**Kick-off: low-profile warehouse carrying AGV**

Our customers' pickers push goods on hand carts between storage and the packing benches. They want a driverless flat-deck carrier for those runs. We plan on 300 a year.

**Work**
- Payload 200 kg, at 0.8 m/s or more on the level.
- Six hours between charges, at a mean draw of no more than 110 W.
- -10 to 45 °C, indoors. Floor joints and dips reach 5 mm.

**Room**
- Empty carriers park under the benches: at most 240 mm high, 650 mm wide and 1,000 mm long.
- It must turn on the spot within a 1,100 mm circle.
- At most 75 kg, so that three people can lift a stranded one aside.

**What is already there**
- Magnetic guide tape and 13.56 MHz cards on the floor.
- 24 V charging docks (29 V, 15 A). Two sprung contacts touch the vehicle's right side, 131.5 and 170.5 mm above the floor. Each is 20 mm long and 6 mm high.
- Two kinds of top frame, which bolt down with M8 screws on 457 x 300 mm and 440 x 340 mm. Some need 24 V at 10 A, which must go dead in an emergency stop.

**People**
- Pickers cross its path. It must slow for obstacles, stop on touch without shoving anyone along, and have an emergency stop within reach on both sides.
- One person must be able to change a flat battery without tools, with the load still on.

**Cost and shop**
- Works cost 4,500 euros.
- We are a small sheet-metal and machining shop. There is no money for press tools at this volume, and one fitter assembles each vehicle.

---

The turning circle governs the plan before anything else does. A vehicle at the full 1,000 x 650 mm would sweep 1,193 mm, so it has to be shorter and narrower. It must also spin about its own middle. With the driven axle 200 mm from one end of a 1,000 mm vehicle, the far end would swing at a radius of 800 mm. I therefore put one driven wheel on each side at mid-length and a castor at each corner. The shell is 800 x 540 mm. Bumpers and stop buttons bring it to 880 x 560 mm, and the bumpers' ends sweep 975 mm.

**Six supports on an uneven floor**

Two drive wheels and four castors don't share a floor by themselves. With rigid drive wheels, a 5 mm dip would leave them hanging while the castors carry the empty vehicle. So each drive wheel gets its own carrier, which rocks on a pin 152 mm ahead of the axle under two springs.

One spring setting can't serve both empty and laden. I estimate the vehicle at 73 kg, or 716 N. Two springs of 400 N, 62 and 94 mm from the pivot, give 400 x (62 + 94) / 152 = 410 N at the tyre, plus about 47 N from the module's weight. Two such tyres push up with 914 N and would lift the empty vehicle off its castors. With the first spring alone, each tyre has 210 N and the castors stay down.

The second spring therefore rests on a sleeve, 1 mm clear of the carrier. The bought castors are sprung and give 7 mm between 260 and 440 N. At 200 kg they settle by 5 to 6 mm, the carrier meets the second spring, and the tyre load rises to about 510 N.

Is that enough grip? Driving in the worse direction unloads the tyre by 68/152 of the drive force. At a friction of 0.6, each tyre holds 0.6 x 510 / (1 + 0.6 x 0.447) = 241 N, so 482 N for the pair. Driving takes 190 N, as worked out next.

**Getting the drives between the wheels**

The laden vehicle weighs 2,680 N. Rolling resistance of 2% takes 54 N, and 0.5 m/s² takes 136 N, so each wheel needs 95 N, or 8.6 N m on a 180 mm tyre. A 200 W servo motor of 0.64 N m through 30:1 at 80% gives 15 N m, and 3,000 rpm becomes 100 rpm, or 0.94 m/s.

Motor, brake and encoder are 116 mm long. In line with the axle behind a 62 mm reducer they need 178 mm a side, and only 146 mm lies between the carrier and the vehicle's middle. A right-angle hypoid reducer lets the motor lie lengthwise instead.

The reducer shouldn't carry the wheel. A 20 mm axle in 42CrMo4 runs in two 6204 bearings in the carrier, 26 mm apart, and passes into the reducer's hollow shaft. The tyre's middle is 51 mm outside the outer bearing. With 510 N of load and 300 N of side scrub at 90 mm radius, the axle bends under 53 N m, or 67 MPa. Tripled for the notch at its sharp shoulder, that is 200 MPa, under half of what tempered 42CrMo4 endures. The outer bearing sees about 2.5 kN. A 6204 bears 6.5 kN at rest, and at 2.5 kN lasts some 130 million turns, or 74,000 km. The carriers and their pivot blocks are milled from 6061: at 300 a year a casting pattern saves little, and the bores need machining anyway.

**A floor at two heights**

The drives need a floor as low as it will go, while the castors need room under theirs. A single folded pan in 3 mm S355 does both. Its middle lies 33 mm above the ground. Its ends rise to 95 mm, which is 84 mm of castor, an 8 mm pad and the sheet. That leaves 111 mm under the deck for battery and switchgear, with the top at 212 mm.

Two 4 mm rails stand on the pan, and four 25 x 12 mm bars cross them, one for each row of M8 threads. With 490 N at each point of the 300 mm wide pattern, a bar bends under 490 x 58 = 28 N m. At its tapped hole that is 70 MPa.

The 2 mm skin is welded on and helps to carry. A plastic cover would need a mould and carry nothing. The frame's pieces are sawn, cut flat, folded or rolled, and tabs locate many of them for welding, so no press tool is needed. The deck is 6 mm aluminium, because the same plate in steel adds 12.7 kg and takes the vehicle past 75 kg.

**Battery, docks and wiring**

24 V x 30 Ah / 110 W gives 6.5 hours down to empty. The top frame stays on during a battery change, so the pack can't come out upwards. It slides out through the left side as a drawer with a bought flush latch, and a floating socket lines itself up with the plug. Short pilot pins part first and drop the contactor, so the power poles don't break the drives' current.

On the right side, two copper strips 20 mm high still meet the dock's contacts when the laden body has sunk by 6 mm. A diode and a relay keep them dead away from the dock.

A tape sensor hangs under each end, and the card reader looks through a plastic-covered opening in the middle. The loom runs under the deck, in an aluminium trough past the battery. The motors' leads leave near the rocker's pivot, where they move little, in loops of 45 mm radius.

**Stopping**

Grip limits braking to 482 / 273 = 1.8 m/s² on a flat floor, and I reckon with 1.4 m/s² to allow for dips. From 0.94 m/s that takes 316 mm, and some 360 mm if relay and brakes need 50 ms. Bumpers that deep would make the vehicle over 1,500 mm long. Safety-rated scanners would be the full answer, but I expect them to take at least half of the 4,500 euros.

So I use four ultrasonic sensors. Their contacts are in series, and the drives run fast only while all four are closed. Anything within 0.8 m, or a broken wire, drops the speed to 0.15 m/s. From there the vehicle needs about 16 mm, and the rubber bumper has a 20 mm hollow behind its switching ribbon to fold into. Bumpers and both stop buttons act through a safety relay, which drops the contactor, the drives' torque and the deck outlet, and closes the brakes.

**Assembly and service**

The frame is welded and coated, then the shell's fittings go in. Each drive module is built on the bench, lowered in, slid outward and screwed down from above. Wheels, switchgear, castors, bumpers and loom follow, then the drawer and the deck. Undoing fourteen edge screws, the four screws of the 457 mm pattern and the port's plugs frees the deck again.

**Against the brief**

- Size: met, 880 x 560 x 212 mm of 1,000 x 650 x 240 mm. Turning circle: met, 975 of 1,100 mm.
- Mass: not shown. An estimate of 73 kg is too close to the 75 kg; to be weighed. That leaves only 2 kg for the rim and the further safety edges named below.
- Payload: met by statics for loads centred on the middle line and within 220 mm of the axle, where a castor carries at most some 800 N of its 1,470 N; further out, to be tested. The 457 mm pattern is centred 97.5 mm behind the axle, so 200 kg there tilts the deck by about 0.7 degrees. More than about 50 kg on the very edge of an otherwise empty deck can lift the far castors, so there the payload is missed. A raised rim, removable for the top frames, has to keep goods back from the edges; how far has to be worked out and tested by tipping, and it costs deck area.
- Speed: met, 0.94 m/s, only on runs kept clear of people; missed among pickers, where 0.15 m/s is the limit. Would you pay for safety-rated scanners to reach 0.8 m/s there, or accept 0.15 m/s?
- Six hours at 110 W: met by a new pack. Put to sleep at 10% of charge, it would last only 5.9 hours. It sleeps at 5% instead, which gives 0.95 x 6.5 = 6.2 hours but less reserve while parked, and next to nothing for the deck's outlet. Aged to 80% of its capacity, it misses with 0.8 x 6.2 = 5 hours, so a larger pack has to be worked out. Whether a cold one lasts six hours has to be tested. Laden running at 0.94 m/s takes about 79 W for the motors, 14 W for the brakes and some 20 W for electronics. That is 113 W, so the mean stays within 110 W only with halts or empty runs in between; to be tested.
- Floor: dips of 5 mm are within the wheels' travel of 8 mm down. A 5 mm step at a joint is missed from rest when laden and reversing: two castors need 2 x 0.64 x 415 = 531 N to climb it, and in that direction the tyres grip with only 482 N. It takes larger castor wheels, or joints levelled by you. On a 5 mm crown the empty vehicle rides on its drive wheels and one pair of castors, and the laden one reaches its rubber buffers; to be tested.
- Temperature: to be tested. Lithium iron phosphate cells shouldn't be charged below freezing, so cold docks are a weak spot. The pack therefore has a built-in heater, which uses the dock's current to warm the cells above 0 °C before they take any charge.
- Docks and top frames: met by layout, with strips centred 131.5 and 170.5 mm up and M8 threads on both patterns. The outlet goes dead with the contactor, but its fuse and socket are rated at just 10 A, so larger ones have to be found for 45 °C. Reading tape and cards: to be tested, with the tape sensors 30 mm and the card reader 39 mm above the floor.
- Slowing for obstacles: to be tested, and only ahead and behind, since no ultrasonic sensor looks sideways.
- Stop on touch: to be tested at 0.15 m/s, where 16 mm of stopping leaves little of the hollow. Its folded walls need room too, so a deeper one or a lower speed has to be worked out. Missed at full speed, and at the sides and corners, which the 420 mm wide bumpers don't cover. The ultrasonic sensors aren't safety-rated, so among people the vehicle is held to 0.15 m/s. It leaves the works with the sensors' line to the drives unconnected, so that no setting releases full speed, and the line is connected only for runs kept clear of people. Turns on the spot run at half that speed, because the bumpers' ends move twice as fast as the wheels. Safety edges that clear the docks have to cover sides and corners too; how they pass the wheels, the hatch and the stop buttons has to be worked out.
- Emergency stops: one on each side, but 167 mm above the floor, so a picker has to stoop; to be tested. ISO 13850 advises 0.6 to 1.7 m, so higher buttons must be added, and how the bare deck can carry them is still open.
- Battery change: met, without tools, by a drawer of about 9 kg. Screws join the pack to its tray and hatch, so each spare pack comes as a whole drawer with its own.
- Works cost: not costed; quotes have to show whether 4,500 euros are enough. Folded sheet, bought castors and drives, and the lack of scanners serve it.
- No press tools: met for the sheet metal, though the light lenses and the tyres each need a mould, and the bumpers, their rails and the battery guides need extrusion dies, whose price belongs in the works cost. One fitter: to be tested on the first build.

The rim and the safety edges for sides and corners aren't in the model below yet, and the size, turning circle and mass above have to be worked out again with them. Both hold up its release, and so do the changes named above and your answer on the speed.

design.py (build123d, millimetres) builds the pieces and their assembly, and ends with product, the parts list, where each made piece names the folder of its shop programs. Its other words: bodies: what moves as one, the first standing still; joins: how the copies of a body hold; joints: a tree, each at 0 in the pose drawn; stops: copies that meet at the end of a range; couples: gears, screws, belts and cables; followers: pushed along until they touch; rolls: how it runs on the floor; springs: their two ends; cables: drawn only; order: each copy with the way it comes from, and how far; show: about six seconds of the product at work; along: threaded on before the wire is fixed; carries: the load of its use; yearly: how many are made in a year; spec: the ratings, loads, sizes and flows of such a product; drives: what moves each axis; tools: tool points with their payload; unit: two parts of one bought reducer or screw; tolerances: datums, sizes and fits that matter, by piece. Part 1 of 4:

FILE: design.py
"""Low-profile warehouse AGV: a tape-guided deck carrier for 200 kg. It stands on four corner castors, with a sprung drive wheel on each side.

The origin is on the floor under the middle of the axle. The front is -x and the left side is -y.
"""
import math
from functools import cache

from build123d import *

LENGTH, WIDTH, HEIGHT = 880, 560, 212
BUMPER_OUT, STOP_OUT = 40, 10
END_X, SIDE_Y = LENGTH / 2 - BUMPER_OUT, WIDTH / 2 - STOP_OUT
LEFT, RIGHT = SIDES = (-1, 1)
FRONT, REAR = ENDS = (-1, 1)
UP, DOWN = (0, 0, 1), (0, 0, -1)
BASE, HANG = (Align.CENTER, Align.CENTER, Align.MIN), (Align.CENTER, Align.CENTER, Align.MAX)
CLEAR = {3: 3.4, 4: 4.5, 5: 5.5, 6: 6.6, 8: 9}  # clearance holes to ISO 273
SINK = {3: 6.8, 4: 9, 5: 11.2, 6: 13.5, 8: 18}  # countersinks for ISO 10642
CLINCH = {3: (4.2, 6.3, 1.5), 4: (5.4, 7.9, 2)}  # self-clinching nuts: hole, body and its height
LEAD_IN, WELD_GAP, SEAM, WIDE_SEAM = 0.5, 0.2, 0.5, 0.75

# Skin
SKIN_T, SKIRT_Z, CORNER_R = 2, 30, 60
IN_X, IN_Y = END_X - SKIN_T, SIDE_Y - SKIN_T
CORNER_X, CORNER_Y = END_X - CORNER_R, SIDE_Y - CORNER_R
ARCH_R, ARCH_Z = 100, 92
LIGHT_X, LIGHT_Y, LIGHT_Z, LIGHT_H = 335, 165, 141, 18  # the strip runs round the corner from LIGHT_Y to LIGHT_X
LENS_T, LENS_LAP, LENS_PLAY, LENS_DRAFT, LED_W, LED_T = 2, 4, 0.5, 0.05, 10, 3
STOP_X, STOP_Z, RECESS_W, RECESS_H, RECESS_R, RECESS_DEPTH = -279, 167, 60, 54, 6, 22
STOP_D, STOP_BARREL = 40, 38
PANEL_THREAD, PANEL_HOLE = 22, 22.5  # IEC 60947-5-1 mounting hole, 22.3 to 22.7
BUTTON_X, BUTTON_Z, BUTTON_PITCH, BUTTON_D, BUTTON_BARREL = -210, 155, 32, 25, 32
BREAKER_X, BREAKER_Z, BREAKER_W, BREAKER_H, BREAKER_DEPTH = -153, 154, 18, 45, 42  # one DIN 43880 module
BREAKER_HOLES = [(u * 17, v * 13) for u in SIDES for v in SIDES]
HATCH_X, HATCH_Z, HATCH_W, HATCH_H, HATCH_R = 215, 147, 218, 102, 8
PULL_W, PULL_H, PULL_T, PULL_STUDS, PULL_STUD_L = 100, 20, 4, [(-46.5, 0), (46.5, 0)], 13
MOUTH_W, MOUTH_H, PULL_RECESS = 80, 14, 0.5  # the slot in which the pull's lever lies
CHEEK_W, CHEEK_T, CHEEK_L, PULL_CUTOUT = 20, 2, 14, (81, 18.5)
LEVER_U, LEVER_Z, LEVER_T, LEVER_HOOK, LEVER_PIN_D, LEVER_PLAY, LEVER_SWING = -28, -8, 6, 20, 4, 0.2, 55
SONAR_Y, SONAR_Z, BEZEL_W, BEZEL_H, BEZEL_T, SONAR_DEPTH = 139, 185, 58, 32, 4, 14
CAN_D, SONAR_CANS, SONAR_SCREWS = 16, [(-11, 0), (11, 0)], [(-24, 0), (24, 0)]
SONAR_INLET_U = 10  # the bus goes in and on
SONAR_INLETS = [(s * SONAR_INLET_U, 0) for s in SIDES]
ANTENNA_Y, ANTENNA_Z, ANTENNA_D, ANTENNA_H = 50, 182, 46, 17
STUB_THREAD, STUB_HOLE, STUB_L = 12, 12.5, 14  # M12 x 1 panel thread
SPEAKER_Z, SPEAKER_W, SPEAKER_H, SPEAKER_T, SPEAKER_D, SPEAKER_DEPTH = 163, 80, 76, 12, 56, 25
SPEAKER_HOLES, SPEAKER_INLET_V = [(u * 32, v * 26) for u in SIDES for v in SIDES], 12
CHARGE_X, CHARGE_Z, CHARGE_W, CHARGE_H, CHARGE_T, CHARGE_SCREWS = 220, 151, 160, 65, 6, [(-50, 0), (50, 0)]
STRIP_L, STRIP_W, STRIP_T, STRIP_R, STRIP_V, STRIP_POCKET, STRIP_PLAY, STRIP_HOLE_U = 150, 20, 4, 4, 19.5, 3, 0.3, 60
STRIP_HOLES = [(u * STRIP_HOLE_U, v * STRIP_V) for v in SIDES for u in SIDES]
LUG_HOLES = [(s * STRIP_HOLE_U, s * STRIP_V) for s in SIDES]  # plus, minus
DOCK_X, DOCK_Z = 120, 170
BUMPER_L, BUMPER_H, BUMPER_Z, BUMPER_FLAT, BUMPER_WALL, BUMPER_CAP_T = 420, 34, 56, 10, 3, 3
RUBBER_L = BUMPER_L - 2 * BUMPER_CAP_T
TEE_NECK, TEE_HEAD, TEE_STEP, TEE_H = 12, 20, 2.5, 5.5
BUMPER_SCREWS, BUMPER_LEAD_U, BUMPER_LEAD_D = [60 * k for k in range(-3, 4)], 195, 6
RIBBON_X, RIBBON_T, RIBBON_W, RIBBON_PLAY, OVERTRAVEL, HOLLOW_X = 31, 4, 12, 0.3, 20, 8
SLEEVE_D, SLEEVE_PROUD, SLEEVE_FLANGE_D, SLEEVE_FLANGE_T, SPRING_WASHER_T = 8, 0.7, 16, 2, 0.5

# Deck
DECK_T = 6
DECK_Z = HEIGHT - DECK_T
LEDGE_W, LEDGE_T, LEDGE_FROM = 20, 4, BUTTON_X + 16
CORNER_SCREW = 50 * math.cos(math.radians(45))
END_SCREWS = [(x, s * y) for x, y in ((388, 103), (CORNER_X + CORNER_SCREW, CORNER_Y + CORNER_SCREW)) for s in SIDES]
SIDE_SCREWS = [(x, 260) for x in (-180, 0, 180)]
DECK_SCREWS = [(s * x, s * y) for s in SIDES for x, y in END_SCREWS + SIDE_SCREWS]
LARGE_X, LARGE_Y, SMALL_X, SMALL_Y, SMALL_HOLE = (-131, 326), 150, (-220, 220), 170, 15
LARGE_POINTS = [(x, s * LARGE_Y) for x in LARGE_X for s in SIDES]
SMALL_POINTS = [(x, s * SMALL_Y) for x in SMALL_X for s in SIDES]
PORT_Y, PORT_L, PORT_W = 133, 108, 115
LID_SCREWS = [(u * 47, v * 49) for u in SIDES for v in SIDES]
WELL_HALF, WELL_FLANGE, WELL_DEPTH = 37, 72, 28
WELL_STUDS, WELL_SOCKETS = [(u * 63, v * 36) for u in SIDES for v in SIDES], [(0, -34), (0, 2)]

# Frame
PAN_T, PAN_BEND_R, SHELF_Z, FRONT_WEB_X, REAR_WEB_X = 3, 6, 95, -232, 94
FLOOR_Z, SOFFIT_Z = SKIRT_Z + PAN_T, SHELF_Z - PAN_T
RAIL_Y, RAIL_T, RAIL_X, WINDOW_Z, BAY_FROM, BAY_TO, SPANNER_WAY = 210, 4, 360, 184, 102, 333, 18
RAIL_WINDOWS = [(-330, 115, -245), (BUTTON_X - SPANNER_WAY / 2, 100, -122)]  # from x, sill, to x
TAB_L, RAIL_TABS, HOUSING_TABS = 20, [(-200, FLOOR_Z), (-130, FLOOR_Z), (346, SHELF_Z)], (-35, 35)
BAR_W, BAR_H, BAR_L = 25, 12, 2 * RAIL_Y
BARS_X = sorted(LARGE_X + SMALL_X)
BEAM_X, BEAM_Z, BEAM_L, BEAM_TABS = 376, 36, 370, (-70, 70)
TRUNK_Y, SADDLE_TOP = 64, 4.5
TROUGH_FROM, TROUGH_TO, TROUGH_Y, TROUGH_W, TROUGH_H, TROUGH_FLANGE, TROUGH_LIP, TROUGH_T = 25, 345, 52, 32, 33, 20, 13, 2
TROUGH_Z, TIE_PITCH, TIE_SPAN = DECK_Z - BAR_H - TROUGH_H, 58, 11
CASTOR_X, CASTOR_Y, CASTOR_D, CASTOR_TRAIL = 310, 190, 63, 24
CASTOR_PLATE, CASTOR_PLATE_T, CASTOR_TREAD, CASTOR_GAP, PAD_SIZE, PAD_T = (68, 90), 5, 16, 24, (80, 96), 8
CASTOR_Z = SOFFIT_Z - PAD_T
CASTORS = [(e * CASTOR_X, s * CASTOR_Y) for e in ENDS for s in SIDES]
CASTOR_HOLES = [(u * 26, v * 35) for u in SIDES for v in SIDES]

# Wheel
WHEEL_D, TYRE_W, SHOULDER_R, NOTCHES, NOTCH_W, NOTCH_DEPTH, NOTCH_L = 180, 48, 6, 60, 3.5, 2.5, 19
AXLE_Z = WHEEL_D / 2
RIM_D, RIM_W, RIM_HOLES, RIM_HOLE_D, RIM_PCD, RIM_ANGLE = 130, 50, 8, 14, 82, 18
RIM_Y = SIDE_Y - RIM_W / 2
HUB_D, HUB_CAP_Y, HUB_CAP_T = 36, 259, 5
DISH = [(HUB_D / 2, 1), (55, 12), (59, 24), (60, RIM_W / 2)]  # radius and height over the wheel's middle plane
RIM_BACK, RIM_BARREL_R, RELIEF_R, RELIEF_TOP, RIB_H, RIB_HALF = -12, 59, (33, 55), 1.5, 3, 13
HUB_Y, HUB_FLANGE_D, HUB_FLANGE_T, HUB_PCD, HUB_THREAD, HUB_PILOT_D = 215, 62, 6, 48, 9.5, HUB_D - 0.05

# Drive module, with y measured outward from the middle of the vehicle
CARRIER_Y, CARRIER_W, CARRIER_HALF, LIP_T, LIP_D = 175, 58, 35, 3, 41
CARRIER_IN, CARRIER_OUT = CARRIER_Y - CARRIER_W / 2, CARRIER_Y + CARRIER_W / 2
BEARING_ID, BEARING_OD, BEARING_W, BEARING_GRIP, SPACER_L, SPACER_PLAY = 20, 47, 14, 0.01, 12, 0.1  # 6204 on a k6 seat
OUTER_BEARING_Y = CARRIER_OUT - LIP_T - BEARING_W
INNER_BEARING_Y = OUTER_BEARING_Y - SPACER_L - BEARING_W
AXLE_IN, AXLE_OUT, AXLE_STUB_D, COLLAR_D, AXLE_THREAD_Y, SLIP = 94, HUB_CAP_Y - 1, 18, 26, 150, 0.02
AXLE_RELIEF_D, AXLE_RELIEF, AXLE_TAP, LOCKNUT_T = 18.4, 3, 14, 6
KEY_W, KEY_L, KEY_SEAT, KEY_HUB, KEYS_Y = 6, 32, 3.5, 2.8, (118, 236)  # DIN 6885 A 6 x 6 x 32
END_FLOAT = 0.2  # of the outer rings, between the carrier's lip and the reducer's spigot
REDUCER_W, REDUCER_NECK, REDUCER_SHAFT_D, HYPOID_OFFSET, RATIO = 62, 80, 30, 14, 30
REDUCER_BOLTS, REDUCER_THREAD = [(u * 25, v * 25) for u in SIDES for v in SIDES], 10
MOTOR_Y, MOTOR_Z = CARRIER_IN - REDUCER_W / 2, AXLE_Z + HYPOID_OFFSET
MOTOR_SIZE, MOTOR_SPIGOT, MOTOR_PCD, MOTOR_SHAFT, MOTOR_FLANGE_T = 60, 50, 70, 14, 7  # 60 mm servo flange
MOTOR_L, BRAKE_L, BRAKE_D, ENCODER_L, ENCODER_D, TAIL_D, TAIL_FLAT = 62, 32, 56, 22, 44, 8, 3
MOTOR_PLUG_V, MOTOR_PLUG_L, MOTOR_OUTLETS, DISC_T = -14, 14, ((37, 7), (49, 4)), 6  # outlets: height over the axis, and the cable
MOTOR_HOLES = [(u * MOTOR_PCD / 8 ** 0.5, v * MOTOR_PCD / 8 ** 0.5) for u in SIDES for v in SIDES]
BRAKE_HOLES, ENCODER_HOLES = [(0, -23), (0, 23)], [(-16, 0), (16, 0)]

# Suspension
# The frame stands on its four castors. Each drive wheel swings on its own carrier under two springs, set to 400 N each. The first always
# bears: 210 N on the tyre, so that the castors stay down on the empty vehicle. The second waits on a sleeve, clear of the carrier by more
# than tyre and castors vary in height. A load of over 75 kg settles the spring-loaded castors, by 6 mm at 200 kg, and the carrier picks that
# spring up: 510 N on the tyre, which changes by 13 N a mm of floor.
PIVOT_X, PIVOT_Z, PIN_D, PIN_PLAY, PIN_GROOVE_W, PIN_GROOVE_D, SET_SCREW_L = -152, 68, 16, 0.03, 8, 15, 8
CARRIER_V, NOSE_W, NOSE_END, NOSE_Z, EAR_V, EAR_T, EAR_END, CARRIER_FILLET = 38, 30, -168, 84, -24, 16, 78, 9
SPRINGS_X, SPRING_HOLES, SPRING_LIFTS, REST_SLEEVE_D = (-90, -58), (11, 15), (0, 1), 12  # lifts: each lower seat's height over the carrier
SPRING_WIRE, SPRING_D, SPRING_COILS, SPRING_FREE, SPRING_L = 4, 28, 8, 73, 56  # 23.6 N a mm
SEAT_T, SEAT_PILOT_D, SEAT_PILOT_H = 4, 19.5, 4
STUD_L, STUD_FOOT, STUD_THREAD = 130, 10, 28  # DIN 939 M8 x 130
BUSH_D, BUSH_L, BUSH_FLANGE_D, BUSH_FLANGE_T, BUSH_END_PLAY = 18, 12, 24, 1, 0.3
BLOCK_HALF, BLOCK_FOOT, BLOCK_BASE, BOSS_R, BLOCK_GAP = 52, 17, 6, 14, NOSE_W + 2 * BUSH_FLANGE_T + BUSH_END_PLAY
BLOCK_SCREWS, BLOCK_DOWELS, DOWEL_D, DOWEL_L, DOWEL_PLAY = [(u * 42, v * 22.5) for u in SIDES for v in SIDES], [(-40, 0), (40, 0)], 6, 12, 0.1
MODULE_T, MODULE_FROM, MODULE_TO, MODULE_TABS = 8, -210, 76, (-170, 40)
MODULE_Z = FLOOR_Z + MODULE_T
BUFFER_X, BUFFER_D, BUFFER_T, BUFFER_STUD = 60, 25, 13, 10  # under and over the carrier's ear
STOP_LUG_Z, STOP_LUG_W, STOP_LUG_L, STOP_LUG_HOLE = 108, 34, 32, 17

# Battery drawer
TRAY_W, TRAY_Z, TRAY_END, TRAY_SIDE_H, TRAY_FRONT_H, TRAY_REAR_H = 204, 100, 50, 20, 80, 24
PACK_W, PACK_L, PACK_H, PACK_SCREWS_U, PACK_SCREW_Z, PLUG_Z, PLUG_OUT, PLUG_GAP = 196, 290, 75, (-70, 0, 70), 115, 140, 14, 1
PACK_Y = TRAY_END - SKIN_T
SLIDE_L, SLIDE_Y, SLIDE_LIP, SLIDE_FOOT, SLIDE_H, SLIDE_PLAY, SLIDE_SCREWS = 308, -110, 10, 20, 30, 0.5, (-85, 0, 85)
SLIDE_HOOK, SLIDE_BEVEL, SLIDE_RAMP, SLIDE_PILOT, SLIDE_PILOT_L = 3, 30, 30, 3.2, 13
SLIDE_U = TRAY_W / 2 + SLIDE_PLAY + SLIDE_LIP / 2
BOLT_W, BOLT_T, BOLT_DEPTH, BOLT_TIP_Z, BOLT_LIFT, BOLT_PLAY = 20, 8, 16, 91, 8, 0.5
BOLT_Y = BOLT_DEPTH + BOLT_T / 2 - SIDE_Y
DRAWER_STOP, DRAWER_TRAVEL, STOP_SLEEVE_D, STOP_SLEEVE_H, STOP_SLEEVE_U = 200, 360, 12, 14, 50
LEAF_W, LEAF_T, LEAF_Z, LEAF_RAMP, LEAF_ROOT, LEAF_RISE, LEAF_SCREWS = 30, 0.8, 148, 63, 87, 14.2, [(-9, 77), (9, 77)]
LEAF_Y, TONGUE_W, TONGUE_L, TONGUE_RISE, TONGUE_SLIT = DRAWER_STOP - IN_Y, 12, 25, 9.3, 1.5
SOCKET_Y, SOCKET_FLANGE_T, SOCKET_W, SOCKET_H, SOCKET_L, SOCKET_HOLES = PACK_Y + PLUG_OUT + PLUG_GAP, 4.5, 36, 22, 30, [(-36, 0), (36, 0)]
UPRIGHT_Y, UPRIGHT_W, UPRIGHT_H, UPRIGHT_FOOT, UPRIGHT_HOLES = SOCKET_Y + SOCKET_FLANGE_T, 92, 63, 34, [(-26, 22), (26, 22)]
SOCKET_FLOAT, FLOAT_SLEEVE_D, FLOAT_SLEEVE_L = 1.5, 6, 5  # the socket follows the pack by so much each way, and by the latch's play along its pins
SOCKET_FLANGE_W, SOCKET_OUTLET, WASHER_T, PLUG_W = 90, 18, 1.6, 54

# Sensors and electrics
TAPE_X, TAPE_L, TAPE_W, TAPE_H, TAPE_SCREWS = 312, 170, 30, 40, [(-60, 0), (60, 0)]
TAPE_Z = SKIRT_Z + TAPE_H / 2
HANGER_L, HANGER_FLANGE, HANGER_DROP, HANGER_HOLES = 212, 32, 54, [(19, -96), (19, 96)]
HANGER_RELIEF, HANGER_RELIEF_D = (HATCH_X + SLIDE_U - TAPE_X, SLIDE_Y + SLIDE_SCREWS[-1]), 10  # clears the head of a guide's screw
GROMMET_X, GROMMET_U, GROMMET_D, EDGE_LEAD_X, INLET_H = 362, 33, 16, 384, 5
READER_OPENING, READER_SPACER, READER_SPACER_T, READER_H, READER_INLET_X = 84, 120, 6, 24, -25
READER_HOLES = [(u * 51, v * 51) for u in SIDES for v in SIDES]
SERVO_X, SERVO_Y, SERVO_L, SERVO_W, SERVO_H, SERVO_PAD_T, SERVO_HOLES = -138, 38, 132, 68, 30, 0.5, [(-61, 0), (61, 0)]
SERVO_TOP = FLOOR_Z + SERVO_PAD_T + SERVO_H
PLATE_T, STANDOFF_H = 3, 8
PLATE_Z = SHELF_Z + STANDOFF_H
PLATE_TOP = PLATE_Z + PLATE_T
CONTROL_AT, CONTROL_SIZE, CONTROL_HOLES = (-303, 0), (130, 406), [(u * 57, v * 120) for u in SIDES for v in SIDES]
POWER_AT, POWER_SIZE, POWER_HOLES = (240, 153), (266, 98), [(u * 124, v * 40) for u in SIDES for v in SIDES]
DIN_W, DIN_H, UNIT_FOOT, UNIT_NOSE = 35, 7.5, 4, 45  # top-hat rail to EN 60715
CONTROL_DIN_L, POWER_DIN_L, SAFETY_DIN_L, CONTROL_DIN_Y = 106, 266, 64, 150
DIN_HOLES = {length: [(-u, 0), (u, 0)] for length, u in ((CONTROL_DIN_L, 35), (POWER_DIN_L, 75), (SAFETY_DIN_L, 15))}
# Catalogue cases: width, length, and height of shoulders and front over the rail's face. Modular ones have the shoulders of DIN 43880.
# Fuses and screw terminals lie between the cross bars; only the two push-in blocks lie under them.
POWER_UNITS = {"Contactor": (63, 85, 44, 65), "Power terminals": (57, 68, 43, 43), "Charging relay": (18, 85, 44, 63), "Fuse holder": (27, 107, 44, 70),
               "Charging fuse": (18, 81, 44, 58), "Rear terminals": (49, 66, 36, 36)}
CONTROL_UNITS = {"Radio": (36, 90, 44, 58), "DC converter": (54, 90, 44, 55)}
SAFETY_UNITS, END_CLAMP = {"Safety relay": (45, 100, 90, 115)}, (8, 45, 32, 32)  # too deep to stand under the deck, the relay lies on its side
ANGLE_Y, ANGLE_W, ANGLE_H, ANGLE_FOOT, ANGLE_RAIL_Z, ANGLE_HOLES = 91.5, 60, 74, 32, 41, [(-20, -21), (20, -21)]
RESISTOR_X, DIODE_X, SINK_Y = 150, 215, 230  # both are screwed to the shelf outside the right rail, which takes their heat
RESISTOR_SIZE, DIODE_SIZE, FOOT_L, FOOT_T = (28, 16, 15), (44, 30, 19), 10, 3
BOARD_Y, BOARD_L, BOARD_W, BOARD_T, BOARD_LIFT = -118, 160, 100, 1.6, 9
BOARD_HOLES, BOARD_HOLE_D, PLUG_ROW = [(u * 75, v * 45) for u in (-1, 0, 1) for v in SIDES], 3.2, 42
FRONT_PLUGS = {"lights": -56, "sonar": -38, "tape": -18, "panel": 18, "radio": 38, "safety": 56}
REAR_PLUGS = {"left buttons": -59, "left brake": -43, "right brake": -31, "drives": -17, "reader": 12, "right buttons": 27.5, "trunk": 53}
BOARD_PLUGS = {"supply": (71, 18), **{name: (u, v) for row, v in ((FRONT_PLUGS, PLUG_ROW), (REAR_PLUGS, -PLUG_ROW)) for name, u in row.items()}}

# Holes in the base pan
MODULE_HOLES = [(PIVOT_X + u, s * CARRIER_Y + v) for s in SIDES for u, v in BLOCK_SCREWS + BLOCK_DOWELS] + [(x, s * CARRIER_Y) for s in SIDES for x in (*SPRINGS_X, BUFFER_X)]
PAD_HOLES = [(e * CASTOR_X + u, s * (CASTOR_Y + v)) for e in ENDS for s in SIDES for u, v in CASTOR_HOLES if v < 0]  # two screws place each pad for welding
SLIDE_HOLES = [(HATCH_X + s * SLIDE_U, SLIDE_Y + v) for s in SIDES for v in SLIDE_SCREWS]
SERVO_TAPS = [(SERVO_X + u, s * SERVO_Y + v) for s in SIDES for u, v in SERVO_HOLES]
HANGER_TAPS = [(e * (TAPE_X + u), e * v) for e in ENDS for u, v in HANGER_HOLES]
CONTROL_TAPS, POWER_TAPS = ([(x + u, y + v) for u, v in holes] for (x, y), holes in ((CONTROL_AT, CONTROL_HOLES), (POWER_AT, POWER_HOLES)))
STOP_BOLTS = [(HATCH_X + s * STOP_SLEEVE_U, TRAY_END + STOP_SLEEVE_D / 2) for s in SIDES]
EDGE_LEADS = [(e * EDGE_LEAD_X, e * BUMPER_LEAD_U) for e in ENDS]
UPRIGHT_BOLTS = [(HATCH_X + u, UPRIGHT_Y + v) for u, v in UPRIGHT_HOLES]
SINK_TAPS = [(x + s * (size[0] + FOOT_L) / 2, SINK_Y) for x, size in ((RESISTOR_X, RESISTOR_SIZE), (DIODE_X, DIODE_SIZE)) for s in SIDES]
FLOOR_TAPS, SHELF_TAPS = READER_HOLES + SERVO_TAPS, HANGER_TAPS + CONTROL_TAPS + POWER_TAPS + SINK_TAPS  # M3


def seat(point, way=UP, across=None):
    """The place at point whose z axis is way, and whose x axis is across."""
    return Plane(origin=point, z_dir=way, x_dir=across or ((0, way[0], 0) if way[0] else (1, 0, 0))).location


def on_side(side, x, z):
    """A place on the outside of a side wall: z outward, y up."""
    return seat((x, side * SIDE_Y, z), (0, side, 0), (-side, 0, 0))


def on_end(end, y, z):
    """A place on the outside of an end wall: z outward, y up."""
    return seat((end * END_X, y, z), (end, 0, 0))


def on_axle(side, y):
    """A place on a wheel's axis: z outward, x to the rear."""
    return seat((0, side * y, AXLE_Z), (0, side, 0))


def bent(points, t, r):
    """The section of a sheet of thickness t along the middle line through points, with bends of inside radius r."""
    with BuildSketch() as section:
        with BuildLine():
            FilletPolyline(*points, radius=r + t / 2)
        trace(line_width=t)
    return section.sketch


def turned(points):
    """The half section through points (radius, z), to be revolved about z."""
    with BuildSketch(Plane.XZ) as section:
        with BuildLine():
            Polyline(*points, close=True)
        make_face()
    return section.sketch


def ring(inner, outer, length, edge):
    """The half section of a ring with broken edges."""
    a, b = inner / 2, outer / 2
    return [(a + edge, 0), (b - edge, 0), (b, edge), (b, length - edge), (b - edge, length), (a + edge, length), (a, length - edge), (a, edge)]


def circle_of(diameter, count, start):
    return [(diameter / 2 * math.cos(a), diameter / 2 * math.sin(a)) for k in range(count) for a in [math.radians(start + 360 * k / count)]]


def plan(inset):
    """The body's outline seen from above, so far inside the skin's outer face."""
    with BuildSketch() as outline:
        RectangleRounded(2 * (END_X - inset), 2 * (SIDE_Y - inset), CORNER_R - inset)
    return outline.sketch


def arch(radius):
    with BuildSketch(Plane.XZ) as outline:
        with Locations((0, ARCH_Z)):
            Circle(radius)
            Rectangle(2 * radius, 2 * radius, align=(Align.CENTER, Align.MAX))
        with Locations((0, SKIRT_Z)):
            Rectangle(3 * radius, 2 * radius, align=(Align.CENTER, Align.MAX), mode=Mode.SUBTRACT)
    return outline.sketch


# The welded frame

def make_base_pan():
    """A low floor for the drives between two raised shelves, with slots for the rails and beams, and the strike of the drawer's bolt"""
    shelf, floor = SHELF_Z - PAN_T / 2, FLOOR_Z - PAN_T / 2
    front, rear = FRONT_WEB_X - PAN_T / 2, REAR_WEB_X + PAN_T / 2
    with BuildPart() as pan:
        extrude(Plane.XZ * bent([(-END_X, shelf), (front, shelf), (front, floor), (rear, floor), (rear, shelf), (END_X, shelf)], PAN_T, PAN_BEND_R), amount=SIDE_Y, both=True)
        extrude(plan(SKIN_T + WELD_GAP), amount=HEIGHT, mode=Mode.INTERSECT)
        with BuildSketch():
            with Locations(*[(PAN_T / 2, s * SIDE_Y) for s in SIDES]):
                Rectangle(2 * (ARCH_R + SKIN_T) + PAN_T, 2 * (SIDE_Y - RAIL_Y))
            Circle(READER_OPENING / 2)
            with Locations(*MODULE_HOLES):
                Circle(CLEAR[8] / 2)
            with Locations(*PAD_HOLES, *STOP_BOLTS):
                Circle(CLEAR[6] / 2)
            with Locations(*[(x, s * (RAIL_Y - RAIL_T / 2)) for x, _ in RAIL_TABS for s in SIDES]):
                Rectangle(TAB_L + 2 * WELD_GAP, RAIL_T + 2 * WELD_GAP)
            with Locations(*[(e * (BEAM_X + PAN_T / 2), y) for e in ENDS for y in BEAM_TABS]):
                Rectangle(PAN_T + 2 * WELD_GAP, TAB_L + 2 * WELD_GAP)
            with Locations(*[(e * GROMMET_X, e * GROMMET_U) for e in ENDS]):
                Circle(GROMMET_D / 2)
            with Locations(*EDGE_LEADS):
                Circle(BUMPER_LEAD_D / 2)
            with Locations((HATCH_X, BOLT_Y)):
                Rectangle(BOLT_W + 4, BOLT_T + 2 * BOLT_PLAY)
            with Locations(*SLIDE_HOLES, *UPRIGHT_BOLTS):
                Circle(CLEAR[4] / 2)
            with Locations(*FLOOR_TAPS, *SHELF_TAPS):
                Circle(3 / 2)
        extrude(amount=HEIGHT, mode=Mode.SUBTRACT)
    return pan.part


def housing_tabs(play):
    """The wheel housing's two tabs from the side, or their slots."""
    with BuildSketch() as tabs:
        with Locations((0, ARCH_Z)):
            Circle(ARCH_R + SKIN_T + 4 * play)  # the slot's inner edge locates
            Circle(ARCH_R - play, mode=Mode.SUBTRACT)
        half = math.degrees((TAB_L / 2 + play) / ARCH_R)
        with BuildSketch(mode=Mode.INTERSECT):
            for angle in HOUSING_TABS:
                rays = [math.radians(90 + angle + s * half) for s in SIDES]
                Polygon((0, ARCH_Z), *[(2 * ARCH_R * math.cos(a), ARCH_Z + 2 * ARCH_R * math.sin(a)) for a in rays], align=None)
    return tabs.sketch


def make_rail():
    """Tabbed into the pan and notched for the cross bars, with windows for the switches' nuts and cables, the axle and the battery"""
    front, rear, foot = FRONT_WEB_X + WELD_GAP, REAR_WEB_X - WELD_GAP, PAN_BEND_R
    slots = housing_tabs(WELD_GAP)
    with BuildPart() as rail:
        with BuildSketch():
            Polygon((-RAIL_X, SHELF_Z), (front, SHELF_Z), (front, FLOOR_Z + foot), (front + foot, FLOOR_Z), (rear - foot, FLOOR_Z), (rear, FLOOR_Z + foot),
                    (rear, SHELF_Z), (RAIL_X, SHELF_Z), (RAIL_X, DECK_Z), (-RAIL_X, DECK_Z), align=None)
            with Locations(*RAIL_TABS):
                Rectangle(TAB_L, 2 * (PAN_T - LEAD_IN))
            with Locations((BAY_FROM, WINDOW_Z)):
                RectangleRounded(BAY_TO - BAY_FROM, WINDOW_Z - SKIRT_Z, 8, align=(Align.MIN, Align.MAX), mode=Mode.SUBTRACT)
            for start, sill, stop in RAIL_WINDOWS:
                with Locations((start, sill)):
                    RectangleRounded(stop - start, WINDOW_Z - sill, 10, align=Align.MIN, mode=Mode.SUBTRACT)
            with Locations((BUTTON_X, DECK_Z - BAR_H + 1)):
                RectangleRounded(SPANNER_WAY, BUTTON_PITCH, 3, align=(Align.CENTER, Align.MAX), mode=Mode.SUBTRACT)
            with Locations(*[(x, DECK_Z) for x in BARS_X]):
                Rectangle(BAR_W + 2 * WELD_GAP, 2 * BAR_H, mode=Mode.SUBTRACT)
            with Locations(*[(x, FLOOR_Z) for x in MODULE_TABS]):
                Rectangle(TAB_L + 2 * WELD_GAP, 2 * (MODULE_T + WELD_GAP), mode=Mode.SUBTRACT)
            with Locations((BUFFER_X, STOP_LUG_Z + MODULE_T / 2)):
                Rectangle(TAB_L + 2 * WELD_GAP, MODULE_T + 2 * WELD_GAP, mode=Mode.SUBTRACT)
            add(slots, mode=Mode.SUBTRACT)
            with Locations((0, AXLE_Z)):
                SlotCenterToCenter(20, COLLAR_D + 8, rotation=90, mode=Mode.SUBTRACT)
        extrude(amount=RAIL_T)
    return rail.part


def make_cross_bar():
    """Flat bar under the deck, seated in the rails' notches and tapped M8 for both rows of mounting points"""
    with BuildPart() as bar:
        Box(BAR_W, BAR_L, BAR_H, align=HANG)
        with Locations(*[(0, s * y) for s in SIDES for y in (LARGE_Y, SMALL_Y)]):
            Hole(8 / 2)
        with Locations((0, TRUNK_Y)):
            CounterSinkHole(CLEAR[4] / 2, SINK[4] / 2, counter_sink_angle=90)
    return bar.part


def make_castor_pad():
    with BuildPart() as pad:
        with BuildSketch():
            RectangleRounded(*PAD_SIZE, 8)
            Circle(23, mode=Mode.SUBTRACT)
            with Locations(*CASTOR_HOLES):
                Circle(6 / 2, mode=Mode.SUBTRACT)
        extrude(amount=PAD_T)
    return pad.part


def make_bumper_beam():
    """An angle that closes skirt and shelf to a box behind the bumper, tabbed into the shelf"""
    web, flange = BEAM_X + PAN_T / 2, BEAM_Z + PAN_T / 2
    with BuildPart() as beam:
        extrude(Plane.XZ * bent([(IN_X, flange), (web, flange), (web, SOFFIT_Z)], PAN_T, PAN_BEND_R), amount=BEAM_L / 2, both=True)
        with Locations(*[(web, y, SOFFIT_Z) for y in BEAM_TABS]):
            Box(PAN_T, TAB_L, PAN_T - LEAD_IN, align=BASE)
    return beam.part


def half_skin(end):
    """One end and half of both sides, with the openings that front and rear share."""
    x, y = end * (END_X - SKIN_T / 2), SIDE_Y - SKIN_T / 2
    with BuildPart() as skin:
        extrude(Pos(0, 0, SKIRT_Z) * bent([(0, -y), (x, -y), (x, y), (0, y)], SKIN_T, CORNER_R - SKIN_T), amount=HEIGHT - SKIRT_Z, dir=UP)
        extrude(arch(ARCH_R), amount=WIDTH, both=True, mode=Mode.SUBTRACT)
        with Locations(*[(end * END_X, s * SIDE_Y, LIGHT_Z) for s in SIDES]):
            Box(2 * (END_X - LIGHT_X), 2 * (SIDE_Y - LIGHT_Y), LIGHT_H, mode=Mode.SUBTRACT)
        with BuildSketch(*[Plane(on_end(end, s * SONAR_Y, SONAR_Z)) for s in SIDES]):
            with Locations(*SONAR_CANS):
                Circle(CAN_D / 2 + 0.25)
            with Locations(*SONAR_SCREWS):
                Circle(CLEAR[3] / 2)
        with BuildSketch(Plane(on_end(end, 0, BUMPER_Z))):
            with Locations(*[(u, 0) for u in BUMPER_SCREWS]):
                Circle(CLINCH[3][0] / 2)
            with Locations((BUMPER_LEAD_U, 0)):
                Circle(BUMPER_LEAD_D / 2)
        extrude(amount=-SKIN_T, mode=Mode.SUBTRACT)
    return skin.part


def make_front_skin():
    with BuildPart() as skin:
        add(half_skin(FRONT))
        with BuildSketch(*[Plane(on_side(s, STOP_X, STOP_Z)) for s in SIDES]):
            RectangleRounded(RECESS_W, RECESS_H, RECESS_R)
        with BuildSketch(*[Plane(on_side(s, BUTTON_X, BUTTON_Z)) for s in SIDES]):
            with GridLocations(0, BUTTON_PITCH, 1, 3):
                Circle(PANEL_HOLE / 2)
        with BuildSketch(Plane(on_side(LEFT, BREAKER_X, BREAKER_Z))):
            Rectangle(BREAKER_W + SEAM, BREAKER_H + SEAM)
            with Locations(*BREAKER_HOLES):
                Circle(3 / 2)
        with BuildSketch(Plane(on_end(FRONT, 0, ANTENNA_Z))):
            with GridLocations(ANTENNA_Y, 0, 3, 1):
                Circle(STUB_HOLE / 2)
        extrude(amount=-SKIN_T, mode=Mode.SUBTRACT)
    return skin.part


def make_rear_skin():
    with BuildPart() as skin:
        add(half_skin(REAR))
        with BuildSketch(Plane(on_side(LEFT, HATCH_X, HATCH_Z))):
            RectangleRounded(HATCH_W, HATCH_H, HATCH_R)
        with BuildSketch(Plane(on_side(RIGHT, CHARGE_X, CHARGE_Z))):
            with Locations(*STRIP_HOLES):
                Circle(11)  # keeps the skin clear of the live nuts and passes the lugs
            with Locations(*CHARGE_SCREWS):
                Circle(CLINCH[4][0] / 2)
        with BuildSketch(Plane(on_side(RIGHT, DOCK_X, DOCK_Z))):
            Circle(STUB_HOLE / 2)
        with BuildSketch(Plane(on_end(REAR, 0, SPEAKER_Z))):
            Circle(SPEAKER_D / 2 + SEAM)
            with Locations(*SPEAKER_HOLES):
                Circle(CLEAR[4] / 2)
        extrude(amount=-SKIN_T, mode=Mode.SUBTRACT)
    return skin.part


def make_wheel_housing():
    half = (IN_Y - RAIL_Y) / 2
    with BuildPart() as housing:
        extrude(arch(ARCH_R + SKIN_T), amount=half, both=True)
        extrude(arch(ARCH_R), amount=half, both=True, mode=Mode.SUBTRACT)
        extrude(Plane.XZ.offset(half) * housing_tabs(0), amount=RAIL_T - LEAD_IN, dir=(0, -1, 0))
    return housing.part


def make_end_ledge():
    """The deck's seat along one end and round its corners"""
    with BuildPart() as ledge:
        with BuildSketch():
            add(plan(SKIN_T + WELD_GAP))
            add(plan(SKIN_T + LEDGE_W), mode=Mode.SUBTRACT)
            with Locations((CORNER_X, 0)):
                Rectangle(CORNER_R, WIDTH, align=(Align.MIN, Align.CENTER), mode=Mode.INTERSECT)
            with Locations(*END_SCREWS):
                Circle(4 / 2, mode=Mode.SUBTRACT)
        extrude(amount=LEDGE_T)
    return ledge.part


def make_side_ledge():
    """It ends short of the top push button, so a socket fits that nut; the same piece serves left and right, turned over"""
    with BuildPart() as ledge:
        with BuildSketch():
            with Locations((LEDGE_FROM, IN_Y)):
                Rectangle(CORNER_X - WELD_GAP - LEDGE_FROM, LEDGE_W, align=(Align.MIN, Align.MAX))
            with Locations(*SIDE_SCREWS):
                Circle(4 / 2, mode=Mode.SUBTRACT)
        extrude(amount=LEDGE_T)
    return ledge.part


def make_stop_cup():
    """A folded box behind the skin's opening."""
    depth = RECESS_DEPTH + SKIN_T / 2
    with BuildPart() as cup:
        for plane, span, width in ((Plane.XZ, RECESS_W, RECESS_H), (Plane.YZ, RECESS_H, RECESS_W)):
            half = span / 2 + SKIN_T
            extrude(plane * bent([(-half, -SKIN_T), (-half, -depth), (half, -depth), (half, -SKIN_T)], SKIN_T, SKIN_T), amount=width / 2 - SKIN_T, both=True)
        Hole(PANEL_HOLE / 2)
    return cup.part


# The deck

def make_deck():
    with BuildPart() as deck:
        with BuildSketch():
            add(plan(SKIN_T + WIDE_SEAM))
            with Locations((0, PORT_Y)):
                RectangleRounded(PORT_L, PORT_W, 2, mode=Mode.SUBTRACT)
            with Locations(*SMALL_POINTS):
                Circle(SMALL_HOLE / 2, mode=Mode.SUBTRACT)
            with Locations(*[(u, PORT_Y + v) for u, v in WELL_STUDS]):
                Circle(4 / 2, mode=Mode.SUBTRACT)  # flush clinch studs
        extrude(amount=-DECK_T)
        with Locations(*DECK_SCREWS):
            CounterSinkHole(CLEAR[4] / 2, SINK[4] / 2, counter_sink_angle=90)
        with Locations(*LARGE_POINTS):
            CounterSinkHole(CLEAR[8] / 2, SINK[8] / 2, counter_sink_angle=90)
    return deck.part


def make_port_lid():
    with BuildPart() as lid:
        with BuildSketch():
            RectangleRounded(PORT_L - 2 * SEAM, PORT_W - 2 * SEAM, 2)
        extrude(amount=-DECK_T)
        with Locations(*LID_SCREWS):
            CounterSinkHole(CLEAR[3] / 2, SINK[3] / 2, counter_sink_angle=90)
    return lid.part


def make_port_tray():
    """Hangs under the deck; its flanges are the lid's ledges and its floor holds the extension sockets."""
    top, floor = -SKIN_T / 2, -WELL_DEPTH - SKIN_T / 2
    points = [(-WELL_FLANGE, top), (-WELL_HALF, top), (-WELL_HALF, floor), (WELL_HALF, floor), (WELL_HALF, top), (WELL_FLANGE, top)]
    with BuildPart() as tray:
        extrude(Plane.XZ * bent(points, SKIN_T, SKIN_T), amount=PORT_W / 2, both=True)
        for holes, d in ((LID_SCREWS, CLINCH[3][0]), (WELL_STUDS, CLEAR[4]), (WELL_SOCKETS, PANEL_HOLE)):
            with Locations(*holes):
                Hole(d / 2)
    return tray.part


# The drive modules and their suspension

MODULE_TAPS = [((PIVOT_X + u, v), 6) for u, v in BLOCK_SCREWS] + [((x, 0), 8) for x in (*SPRINGS_X, BUFFER_X)]
MODULE_DOWELS = [(PIVOT_X + u, v) for u, v in BLOCK_DOWELS]


def make_module_plate():
    """Welded to pan and rail, so the pivot's load goes straight into the rail. The same piece serves left and right, turned over."""
    edge = RAIL_Y - RAIL_T - CARRIER_Y
    with BuildPart() as plate:
        with BuildSketch():
            with Locations((MODULE_FROM, edge)):
                RectangleRounded(MODULE_TO - MODULE_FROM, edge + CARRIER_W / 2, 6, align=(Align.MIN, Align.MAX))
            with Locations(*[(x, edge) for x in MODULE_TABS]):
                Rectangle(TAB_L, 2 * RAIL_T)
            for hole, d in MODULE_TAPS + [(hole, DOWEL_D) for hole in MODULE_DOWELS]:
                with Locations(hole):
                    Circle(d / 2, mode=Mode.SUBTRACT)
        extrude(amount=MODULE_T / 2, both=True)
    return plate.part


def make_stop_lug():
    """Tabbed and welded into the rail, whose face is y = 0. Its buffer stops the tyre short of the arch."""
    with BuildPart() as lug:
        with BuildSketch() as outline:
            Rectangle(STOP_LUG_W, STOP_LUG_L, align=(Align.CENTER, Align.MAX))
            fillet(outline.vertices().group_by(Axis.Y)[0], 8)
            Rectangle(TAB_L, 2 * (RAIL_T - LEAD_IN))
            with Locations((0, -STOP_LUG_HOLE)):
                Circle(8 / 2, mode=Mode.SUBTRACT)
        extrude(amount=MODULE_T)
    return lug.part


BLOCK_V = MODULE_Z - PIVOT_Z


def block_outline():
    """The pivot block from the side, about the pivot."""
    shoulder = BLOCK_V + BLOCK_FOOT
    with BuildSketch() as outline:
        Polygon((-BLOCK_HALF, BLOCK_V), (BLOCK_HALF, BLOCK_V), (BLOCK_HALF, shoulder), (BOSS_R, shoulder), (BOSS_R, 0), (-BOSS_R, 0), (-BOSS_R, shoulder),
                (-BLOCK_HALF, shoulder), align=None)
        fillet([v for v in outline.vertices() if abs(v.X) < BLOCK_HALF - 1 and v.Y < -1], CARRIER_FILLET)
        Circle(BOSS_R)
    return outline.sketch


def make_pivot_block():
    """A fork whose two bush seats are reamed in line."""
    with BuildPart() as block:
        extrude(block_outline(), amount=CARRIER_W / 2, both=True)
        with Locations(*[seat((0, 0, s * CARRIER_W / 2), (0, 0, s)) for s in SIDES]):
            CounterSinkHole(BUSH_D / 2, BUSH_D / 2 + LEAD_IN, counter_sink_angle=90)
        with Locations((0, BLOCK_V + BLOCK_BASE, 0)):
            Box(3 * BLOCK_HALF, 2 * BLOCK_HALF, BLOCK_GAP, align=(Align.CENTER, Align.MIN, Align.CENTER), mode=Mode.SUBTRACT)
        for holes, d in ((BLOCK_SCREWS, CLEAR[6]), (BLOCK_DOWELS, DOWEL_D + DOWEL_PLAY)):
            with Locations(*[seat((u, 0, v), (0, 1, 0)) for u, v in holes]):
                Hole(d / 2)
    return block.part


PIVOT_V, NOSE_V = PIVOT_Z - AXLE_Z, NOSE_Z - AXLE_Z


def carrier_outline():
    """The carrier from the side: in front the nose with the pivot and the springs' seats, the bearings in the middle, and behind the ear between its buffers."""
    with BuildSketch() as outline:
        Polygon((NOSE_END, -CARRIER_V), (CARRIER_HALF - CARRIER_FILLET, -CARRIER_V), (CARRIER_HALF + CARRIER_FILLET, EAR_V), (EAR_END, EAR_V), (EAR_END, EAR_V + EAR_T),
                (CARRIER_HALF, EAR_V + EAR_T), (CARRIER_HALF, CARRIER_V), (-CARRIER_HALF, CARRIER_V), (-CARRIER_HALF, NOSE_V), (NOSE_END, NOSE_V), align=None)
        fillet(outline.vertices().filter_by_position(Axis.X, NOSE_END + 1, EAR_END - 1), CARRIER_FILLET)
        fillet(outline.vertices().group_by(Axis.X)[0] + outline.vertices().group_by(Axis.X)[-1], 2)
    return outline.sketch


def make_left_carrier():
    """z = 0 is the reducer's face."""
    step = (CARRIER_W - NOSE_W) / 2
    with BuildPart() as carrier:
        extrude(carrier_outline(), amount=CARRIER_W, dir=UP)
        with Locations((-CARRIER_HALF, 0, 0), (-CARRIER_HALF, 0, CARRIER_W)):
            Box(-NOSE_END, 2 * CARRIER_W, 2 * step, align=(Align.MAX, Align.CENTER, Align.CENTER), mode=Mode.SUBTRACT)
        with Locations(seat((0, 0, 0), DOWN)):
            CounterSinkHole(BEARING_OD / 2, BEARING_OD / 2 + LEAD_IN, CARRIER_W - LIP_T, counter_sink_angle=90)  # 6204 seats and the reducer's register
            Hole(LIP_D / 2)
            with Locations(*REDUCER_BOLTS):
                Hole(5 / 2, REDUCER_THREAD)
        with Locations(*[seat((PIVOT_X, PIVOT_V, (CARRIER_W + s * NOSE_W) / 2), (0, 0, s)) for s in SIDES]):
            CounterSinkHole(PIN_D / 2, PIN_D / 2 + LEAD_IN, counter_sink_angle=90)
        for x, d in zip(SPRINGS_X, SPRING_HOLES):
            with Locations(seat((x, NOSE_V, CARRIER_W / 2), (0, 1, 0))):
                Hole(d / 2)
        with Locations(seat((PIVOT_X, NOSE_V, CARRIER_W / 2), (0, 1, 0))):
            Hole(6 / 2, NOSE_V - PIVOT_V)
    return carrier.part


def make_right_carrier():
    left = make_left_carrier()
    with BuildPart() as carrier:
        mirror(left, about=Plane.XZ)
    return carrier.part


def make_drive_spring():
    with BuildPart() as spring:
        Cylinder(SPRING_D / 2, SPRING_L, align=BASE)
        Hole(SPRING_D / 2 - SPRING_WIRE)
    return spring.part


def top_hat(d, length, flange_d, flange_t, edge):
    """The outside of a flanged bush, from its small end to the flange's back at z = 0."""
    r, flange, top = d / 2, flange_d / 2, flange_t + length
    return [(r - edge, top), (r, top - edge), (r, flange_t), (flange - edge, flange_t), (flange, flange_t - edge), (flange, edge), (flange - edge, 0)]


SPRING_SEAT = top_hat(SEAT_PILOT_D, SEAT_PILOT_H, SPRING_D, SEAT_T, LEAD_IN)


def make_spring_seat():
    """Centres a spring's end on the stud, with play enough to tilt with the carrier."""
    with BuildPart() as cup:
        revolve(turned([(0, SEAT_T + SEAT_PILOT_H), *SPRING_SEAT, (0, 0)]), Axis.Z)
        Hole(CLEAR[8] / 2)
    return cup.part


def make_pivot_pin():
    """A set screw in its groove fixes it in the carrier; its ends turn in the block's bushes."""
    with BuildPart() as pin:
        Cylinder((PIN_D - PIN_PLAY) / 2, CARRIER_W)
        chamfer(pin.edges().filter_by(GeomType.CIRCLE), LEAD_IN)
        Cylinder(PIN_D, PIN_GROOVE_W, mode=Mode.SUBTRACT)
        Cylinder(PIN_GROOVE_D / 2, PIN_GROOVE_W)
    return pin.part


def axle_profile():
    """Radius and distance from the vehicle's middle, from the reducer's end to the wheel's."""
    stub, seat_r, collar, hub, c = (AXLE_STUB_D - SLIP) / 2, BEARING_ID / 2, COLLAR_D / 2, (BEARING_ID - SLIP) / 2, LEAD_IN
    relief, shoulder, tight = INNER_BEARING_Y - 1, OUTER_BEARING_Y + BEARING_W, (BEARING_ID + BEARING_GRIP) / 2
    return [(stub - c, AXLE_IN), (stub, AXLE_IN + c), (stub, AXLE_THREAD_Y), (seat_r, AXLE_THREAD_Y + 1), (seat_r, relief), (AXLE_RELIEF_D / 2, relief),
            (AXLE_RELIEF_D / 2, relief + AXLE_RELIEF), (tight, relief + AXLE_RELIEF), (tight, shoulder), (collar - c, shoulder), (collar, shoulder + c),
            (collar, HUB_Y - c), (collar - c, HUB_Y), (hub, HUB_Y), (hub, AXLE_OUT - c), (hub - c, AXLE_OUT)]


def make_axle():
    with BuildPart() as axle:
        revolve(turned([(0, AXLE_IN), *axle_profile(), (0, AXLE_OUT)]), Axis.Z)
        for y, d in zip(KEYS_Y, (AXLE_STUB_D, BEARING_ID)):
            with BuildSketch(Plane.YZ.offset(d / 2 - KEY_SEAT)):
                with Locations((0, y)):
                    SlotOverall(KEY_L, KEY_W, rotation=90)
            extrude(amount=KEY_W, mode=Mode.SUBTRACT)
        with Locations((0, 0, AXLE_OUT)):
            Hole(5 / 2, AXLE_TAP)
    return axle.part


INNER_SPACER = ring(BEARING_ID + SPACER_PLAY, COLLAR_D, SPACER_L, 0.3)
OUTER_SPACER = ring(LIP_D, BEARING_OD - SPACER_PLAY, SPACER_L, 0.3)

def make_inner_spacer():
    with BuildPart() as spacer:
        revolve(turned(INNER_SPACER), Axis.Z)
    return spacer.part


def make_outer_spacer():
    with BuildPart() as spacer:
        revolve(turned(OUTER_SPACER), Axis.Z)
    return spacer.part


def hub_profile():
    """The hub's outside, about the wheel's middle plane."""
    back, front, r, flange, c = HUB_Y - RIM_Y, HUB_CAP_Y - RIM_Y, HUB_PILOT_D / 2, HUB_FLANGE_D / 2, LEAD_IN
    return [(r - c, back), (r, back + c), (r, RIM_BACK - HUB_FLANGE_T), (flange - c, RIM_BACK - HUB_FLANGE_T), (flange, RIM_BACK - HUB_FLANGE_T + c),
            (flange, RIM_BACK - c), (flange - c, RIM_BACK), (r, RIM_BACK), (r, front - c), (r - c, front)]


HUB_HOLES = circle_of(HUB_PCD, RIM_HOLES, RIM_ANGLE + 180 / RIM_HOLES)


def make_hub():
    outside, bore = hub_profile(), BEARING_ID / 2
    back, front = outside[0][1], outside[-1][1]
    with BuildPart() as hub:
        revolve(turned([(bore, back + LEAD_IN), (bore + LEAD_IN, back), *outside, (bore, front)]), Axis.Z)
        Box(bore + KEY_HUB, KEY_W, 2 * RIM_W, align=(Align.MIN, Align.CENTER, Align.CENTER), mode=Mode.SUBTRACT)  # DIN 6885, 6 JS9
        with Locations(*HUB_HOLES):
            Hole(CLEAR[5] / 2)
    return hub.part


def make_hub_cap():
    with BuildPart() as cap:
        Cylinder(HUB_D / 2, HUB_CAP_T, align=BASE)
        chamfer(cap.edges().filter_by(GeomType.CIRCLE), LEAD_IN)
        with Locations((0, 0, HUB_CAP_T)):
            CounterSinkHole(CLEAR[5] / 2, SINK[5] / 2, counter_sink_angle=90)
    return cap.part


def rim_bed(half):
    """The tyre's bed, with a rib that keys the rubber"""
    r = RIM_D / 2
    return [(r, half), (r, RIB_HALF + RIB_H), (r + RIB_H, RIB_HALF), (r + RIB_H, -RIB_HALF), (r, -RIB_HALF - RIB_H), (r, -half)]


def make_rim():
    back = [(RIM_BARREL_R, -RIM_W / 2), (RIM_BARREL_R, RIM_BACK), (HUB_D / 2 + LEAD_IN, RIM_BACK), (HUB_D / 2, RIM_BACK + LEAD_IN)]
    with BuildPart() as rim:
        revolve(turned([*DISH, *rim_bed(RIM_W / 2), *back]), Axis.Z)
        with BuildSketch(Plane.XY.offset(RIM_BACK)):
            Circle(RELIEF_R[1])
            Circle(RELIEF_R[0], mode=Mode.SUBTRACT)
        extrude(amount=RELIEF_TOP - RIM_BACK, mode=Mode.SUBTRACT)
        with Locations(*circle_of(RIM_PCD, RIM_HOLES, RIM_ANGLE)):
            Hole(RIM_HOLE_D / 2)
        with Locations(*[seat((u, v, RIM_BACK), DOWN) for u, v in HUB_HOLES]):
            Hole(5 / 2, HUB_THREAD)
    return rim.part


def make_tyre():
    """Solid rubber, moulded onto the rim, with a notched tread and a plain middle rib."""
    with BuildPart() as tyre:
        with BuildSketch(Plane.XZ) as section:
            Polygon(*rim_bed(TYRE_W / 2), (WHEEL_D / 2, -TYRE_W / 2), (WHEEL_D / 2, TYRE_W / 2), align=None)
            fillet(section.vertices().group_by(Axis.X)[-1], SHOULDER_R)
        revolve(axis=Axis.Z)
        with Locations((0, 0, -TYRE_W / 2), (0, 0, TYRE_W / 2)):
            with PolarLocations(WHEEL_D / 2, NOTCHES, 180 / NOTCHES):
                Box(2 * NOTCH_DEPTH, NOTCH_W, 2 * NOTCH_L, mode=Mode.SUBTRACT)
    return tyre.part


# The battery drawer

def make_battery_tray():
    """x = 0 is the drawer's middle and z = 0 its underside"""
    t, half = SKIN_T, (TRAY_W - SKIN_T) / 2
    front, rear = -IN_Y + t / 2, TRAY_END - t / 2
    with BuildPart() as tray:
        sides = bent([(-half, TRAY_SIDE_H), (-half, t / 2), (half, t / 2), (half, TRAY_SIDE_H)], t, t)
        extrude(Plane.XZ.offset(-(front + rear) / 2) * sides, amount=(rear - front) / 2 - 2 * t, both=True)
        chamfer(tray.edges().filter_by(Axis.X).group_by(Axis.Z)[-1].group_by(Axis.Y)[-1], 8)  # leads in under the guides' hooks
        extrude(Plane.YZ * bent([(front, TRAY_FRONT_H), (front, t / 2), (rear, t / 2), (rear, TRAY_REAR_H)], t, t), amount=half - 2 * t, both=True)
        with Locations((0, BOLT_Y, 0)):
            Box(BOLT_W + 2 * BOLT_PLAY, BOLT_T + 2 * BOLT_PLAY, t, align=BASE, mode=Mode.SUBTRACT)
        with Locations((0, front, HATCH_Z - TRAY_Z)):
            Box(PULL_CUTOUT[0], t, PULL_CUTOUT[1], mode=Mode.SUBTRACT)
        with Locations(*[seat((u, -IN_Y, HATCH_Z - TRAY_Z), (0, -1, 0)) for u, _ in PULL_STUDS]):
            Hole(CLEAR[4] / 2, t)
        with Locations(*[seat((u, TRAY_END, PACK_SCREW_Z - TRAY_Z), (0, 1, 0)) for u in PACK_SCREWS_U]):
            Hole(CLEAR[5] / 2, t)
    return tray.part


def make_hatch():
    with BuildPart() as hatch:
        with BuildSketch():
            RectangleRounded(HATCH_W - 2 * WIDE_SEAM, HATCH_H - 2 * WIDE_SEAM, HATCH_R - WIDE_SEAM)
            RectangleRounded(*PULL_CUTOUT, 1, mode=Mode.SUBTRACT)
            with Locations(*PULL_STUDS):
                Circle(CLEAR[4] / 2, mode=Mode.SUBTRACT)
        extrude(amount=-SKIN_T)
    return hatch.part


HOOK_Z = TRAY_Z - SHELF_Z + TRAY_SIDE_H + SLIDE_PLAY
SLIDE_SECTION = [(-SLIDE_LIP / 2, 0), (SLIDE_LIP / 2 + SLIDE_FOOT, 0), (SLIDE_LIP / 2 + SLIDE_FOOT, TRAY_Z - SHELF_Z), (SLIDE_LIP / 2, TRAY_Z - SHELF_Z),
                 (SLIDE_LIP / 2, HOOK_Z), (SLIDE_LIP / 2 + SLIDE_HOOK, HOOK_Z), (SLIDE_LIP / 2 + SLIDE_HOOK, SLIDE_H), (-SLIDE_LIP / 2, SLIDE_H)]


def make_battery_guide():
    """A channel whose hook holds the tray down when half drawn out; its slanted ends lift the tray off the sill and lead it in sideways"""
    with BuildPart() as guide:
        with BuildSketch(Plane.XZ):
            Polygon(*SLIDE_SECTION, align=None)
        extrude(amount=SLIDE_L, both=True)
        for s in SIDES:
            split(bisect_by=Plane((0, s * SLIDE_L / 2, 0), z_dir=(math.tan(math.radians(SLIDE_BEVEL)), s, 1 / math.tan(math.radians(SLIDE_RAMP)))), keep=Keep.BOTTOM)
        with Locations(*[seat((0, v, 0), DOWN) for v in SLIDE_SCREWS]):
            Hole(SLIDE_PILOT / 2, SLIDE_PILOT_L)
    return guide.part


def make_detent_leaf():
    """The drawer's out-stop, on the pack's side: its two prongs meet the skin beside the hatch, until a thumb presses the tongue between them"""
    mid, knee = LEAF_T / 2, LEAF_RAMP * (1 - TONGUE_RISE / LEAF_RISE)
    root = [(LEAF_ROOT, mid), (LEAF_RAMP, mid)]
    with BuildPart() as leaf:
        extrude(Plane.YZ * bent([*root, (0, mid + LEAF_RISE)], LEAF_T, 4 * LEAF_T), amount=LEAF_W / 2, both=True)
        with Locations(Pos(0, LEAF_RAMP, mid) * Rot(-math.degrees(math.atan2(LEAF_RISE, LEAF_RAMP)), 0, 0) * Pos(0, -LEAF_RAMP / 2, 0)):
            Box(TONGUE_W + 2 * TONGUE_SLIT, LEAF_RAMP, 3 * LEAF_T, align=(Align.CENTER, Align.MAX, Align.CENTER), mode=Mode.SUBTRACT)
        extrude(Plane.YZ * bent([*root, (knee, mid + TONGUE_RISE), (-TONGUE_L, mid + TONGUE_RISE)], LEAF_T, 4 * LEAF_T), amount=TONGUE_W / 2, both=True)
        with Locations(*LEAF_SCREWS):
            Hole(CLEAR[3] / 2)
    return leaf.part


def make_socket_bracket():
    """Its window leaves the socket room to float"""
    mid = PAN_T / 2
    with BuildPart() as bracket:
        extrude(Plane.YZ * bent([(mid, UPRIGHT_H), (mid, mid), (UPRIGHT_FOOT, mid)], PAN_T, PAN_T), amount=UPRIGHT_W / 2, both=True)
        with Locations(*UPRIGHT_HOLES):
            Hole(CLEAR[4] / 2)
        with BuildSketch(Plane.XZ.shift_origin((0, 0, PLUG_Z - SHELF_Z))):
            Rectangle(SOCKET_W + 1 + 2 * SOCKET_FLOAT, SOCKET_H + 1 + 2 * SOCKET_FLOAT)
            with Locations(*SOCKET_HOLES):
                Circle(CLEAR[4] / 2)
        extrude(amount=-PAN_T, mode=Mode.SUBTRACT)
    return bracket.part


# Fittings on the skin

def bullet(wall):
    """The bumper's section, so far inside its surface: x outward, y up."""
    with BuildSketch() as section:
        with Locations((BUMPER_FLAT, 0)):
            Ellipse(BUMPER_OUT - BUMPER_FLAT - wall, BUMPER_H / 2 - wall)
            Rectangle(BUMPER_OUT, BUMPER_H, align=(Align.MAX, Align.CENTER), mode=Mode.SUBTRACT)
        if not wall:
            Rectangle(BUMPER_FLAT, BUMPER_H, align=(Align.MIN, Align.CENTER))
    return section.sketch


TEE_SECTION = [(0, -TEE_NECK / 2), (TEE_STEP, -TEE_NECK / 2), (TEE_STEP, -TEE_HEAD / 2), (TEE_H, -TEE_HEAD / 2),
               (TEE_H, TEE_HEAD / 2), (TEE_STEP, TEE_HEAD / 2), (TEE_STEP, TEE_NECK / 2), (0, TEE_NECK / 2)]
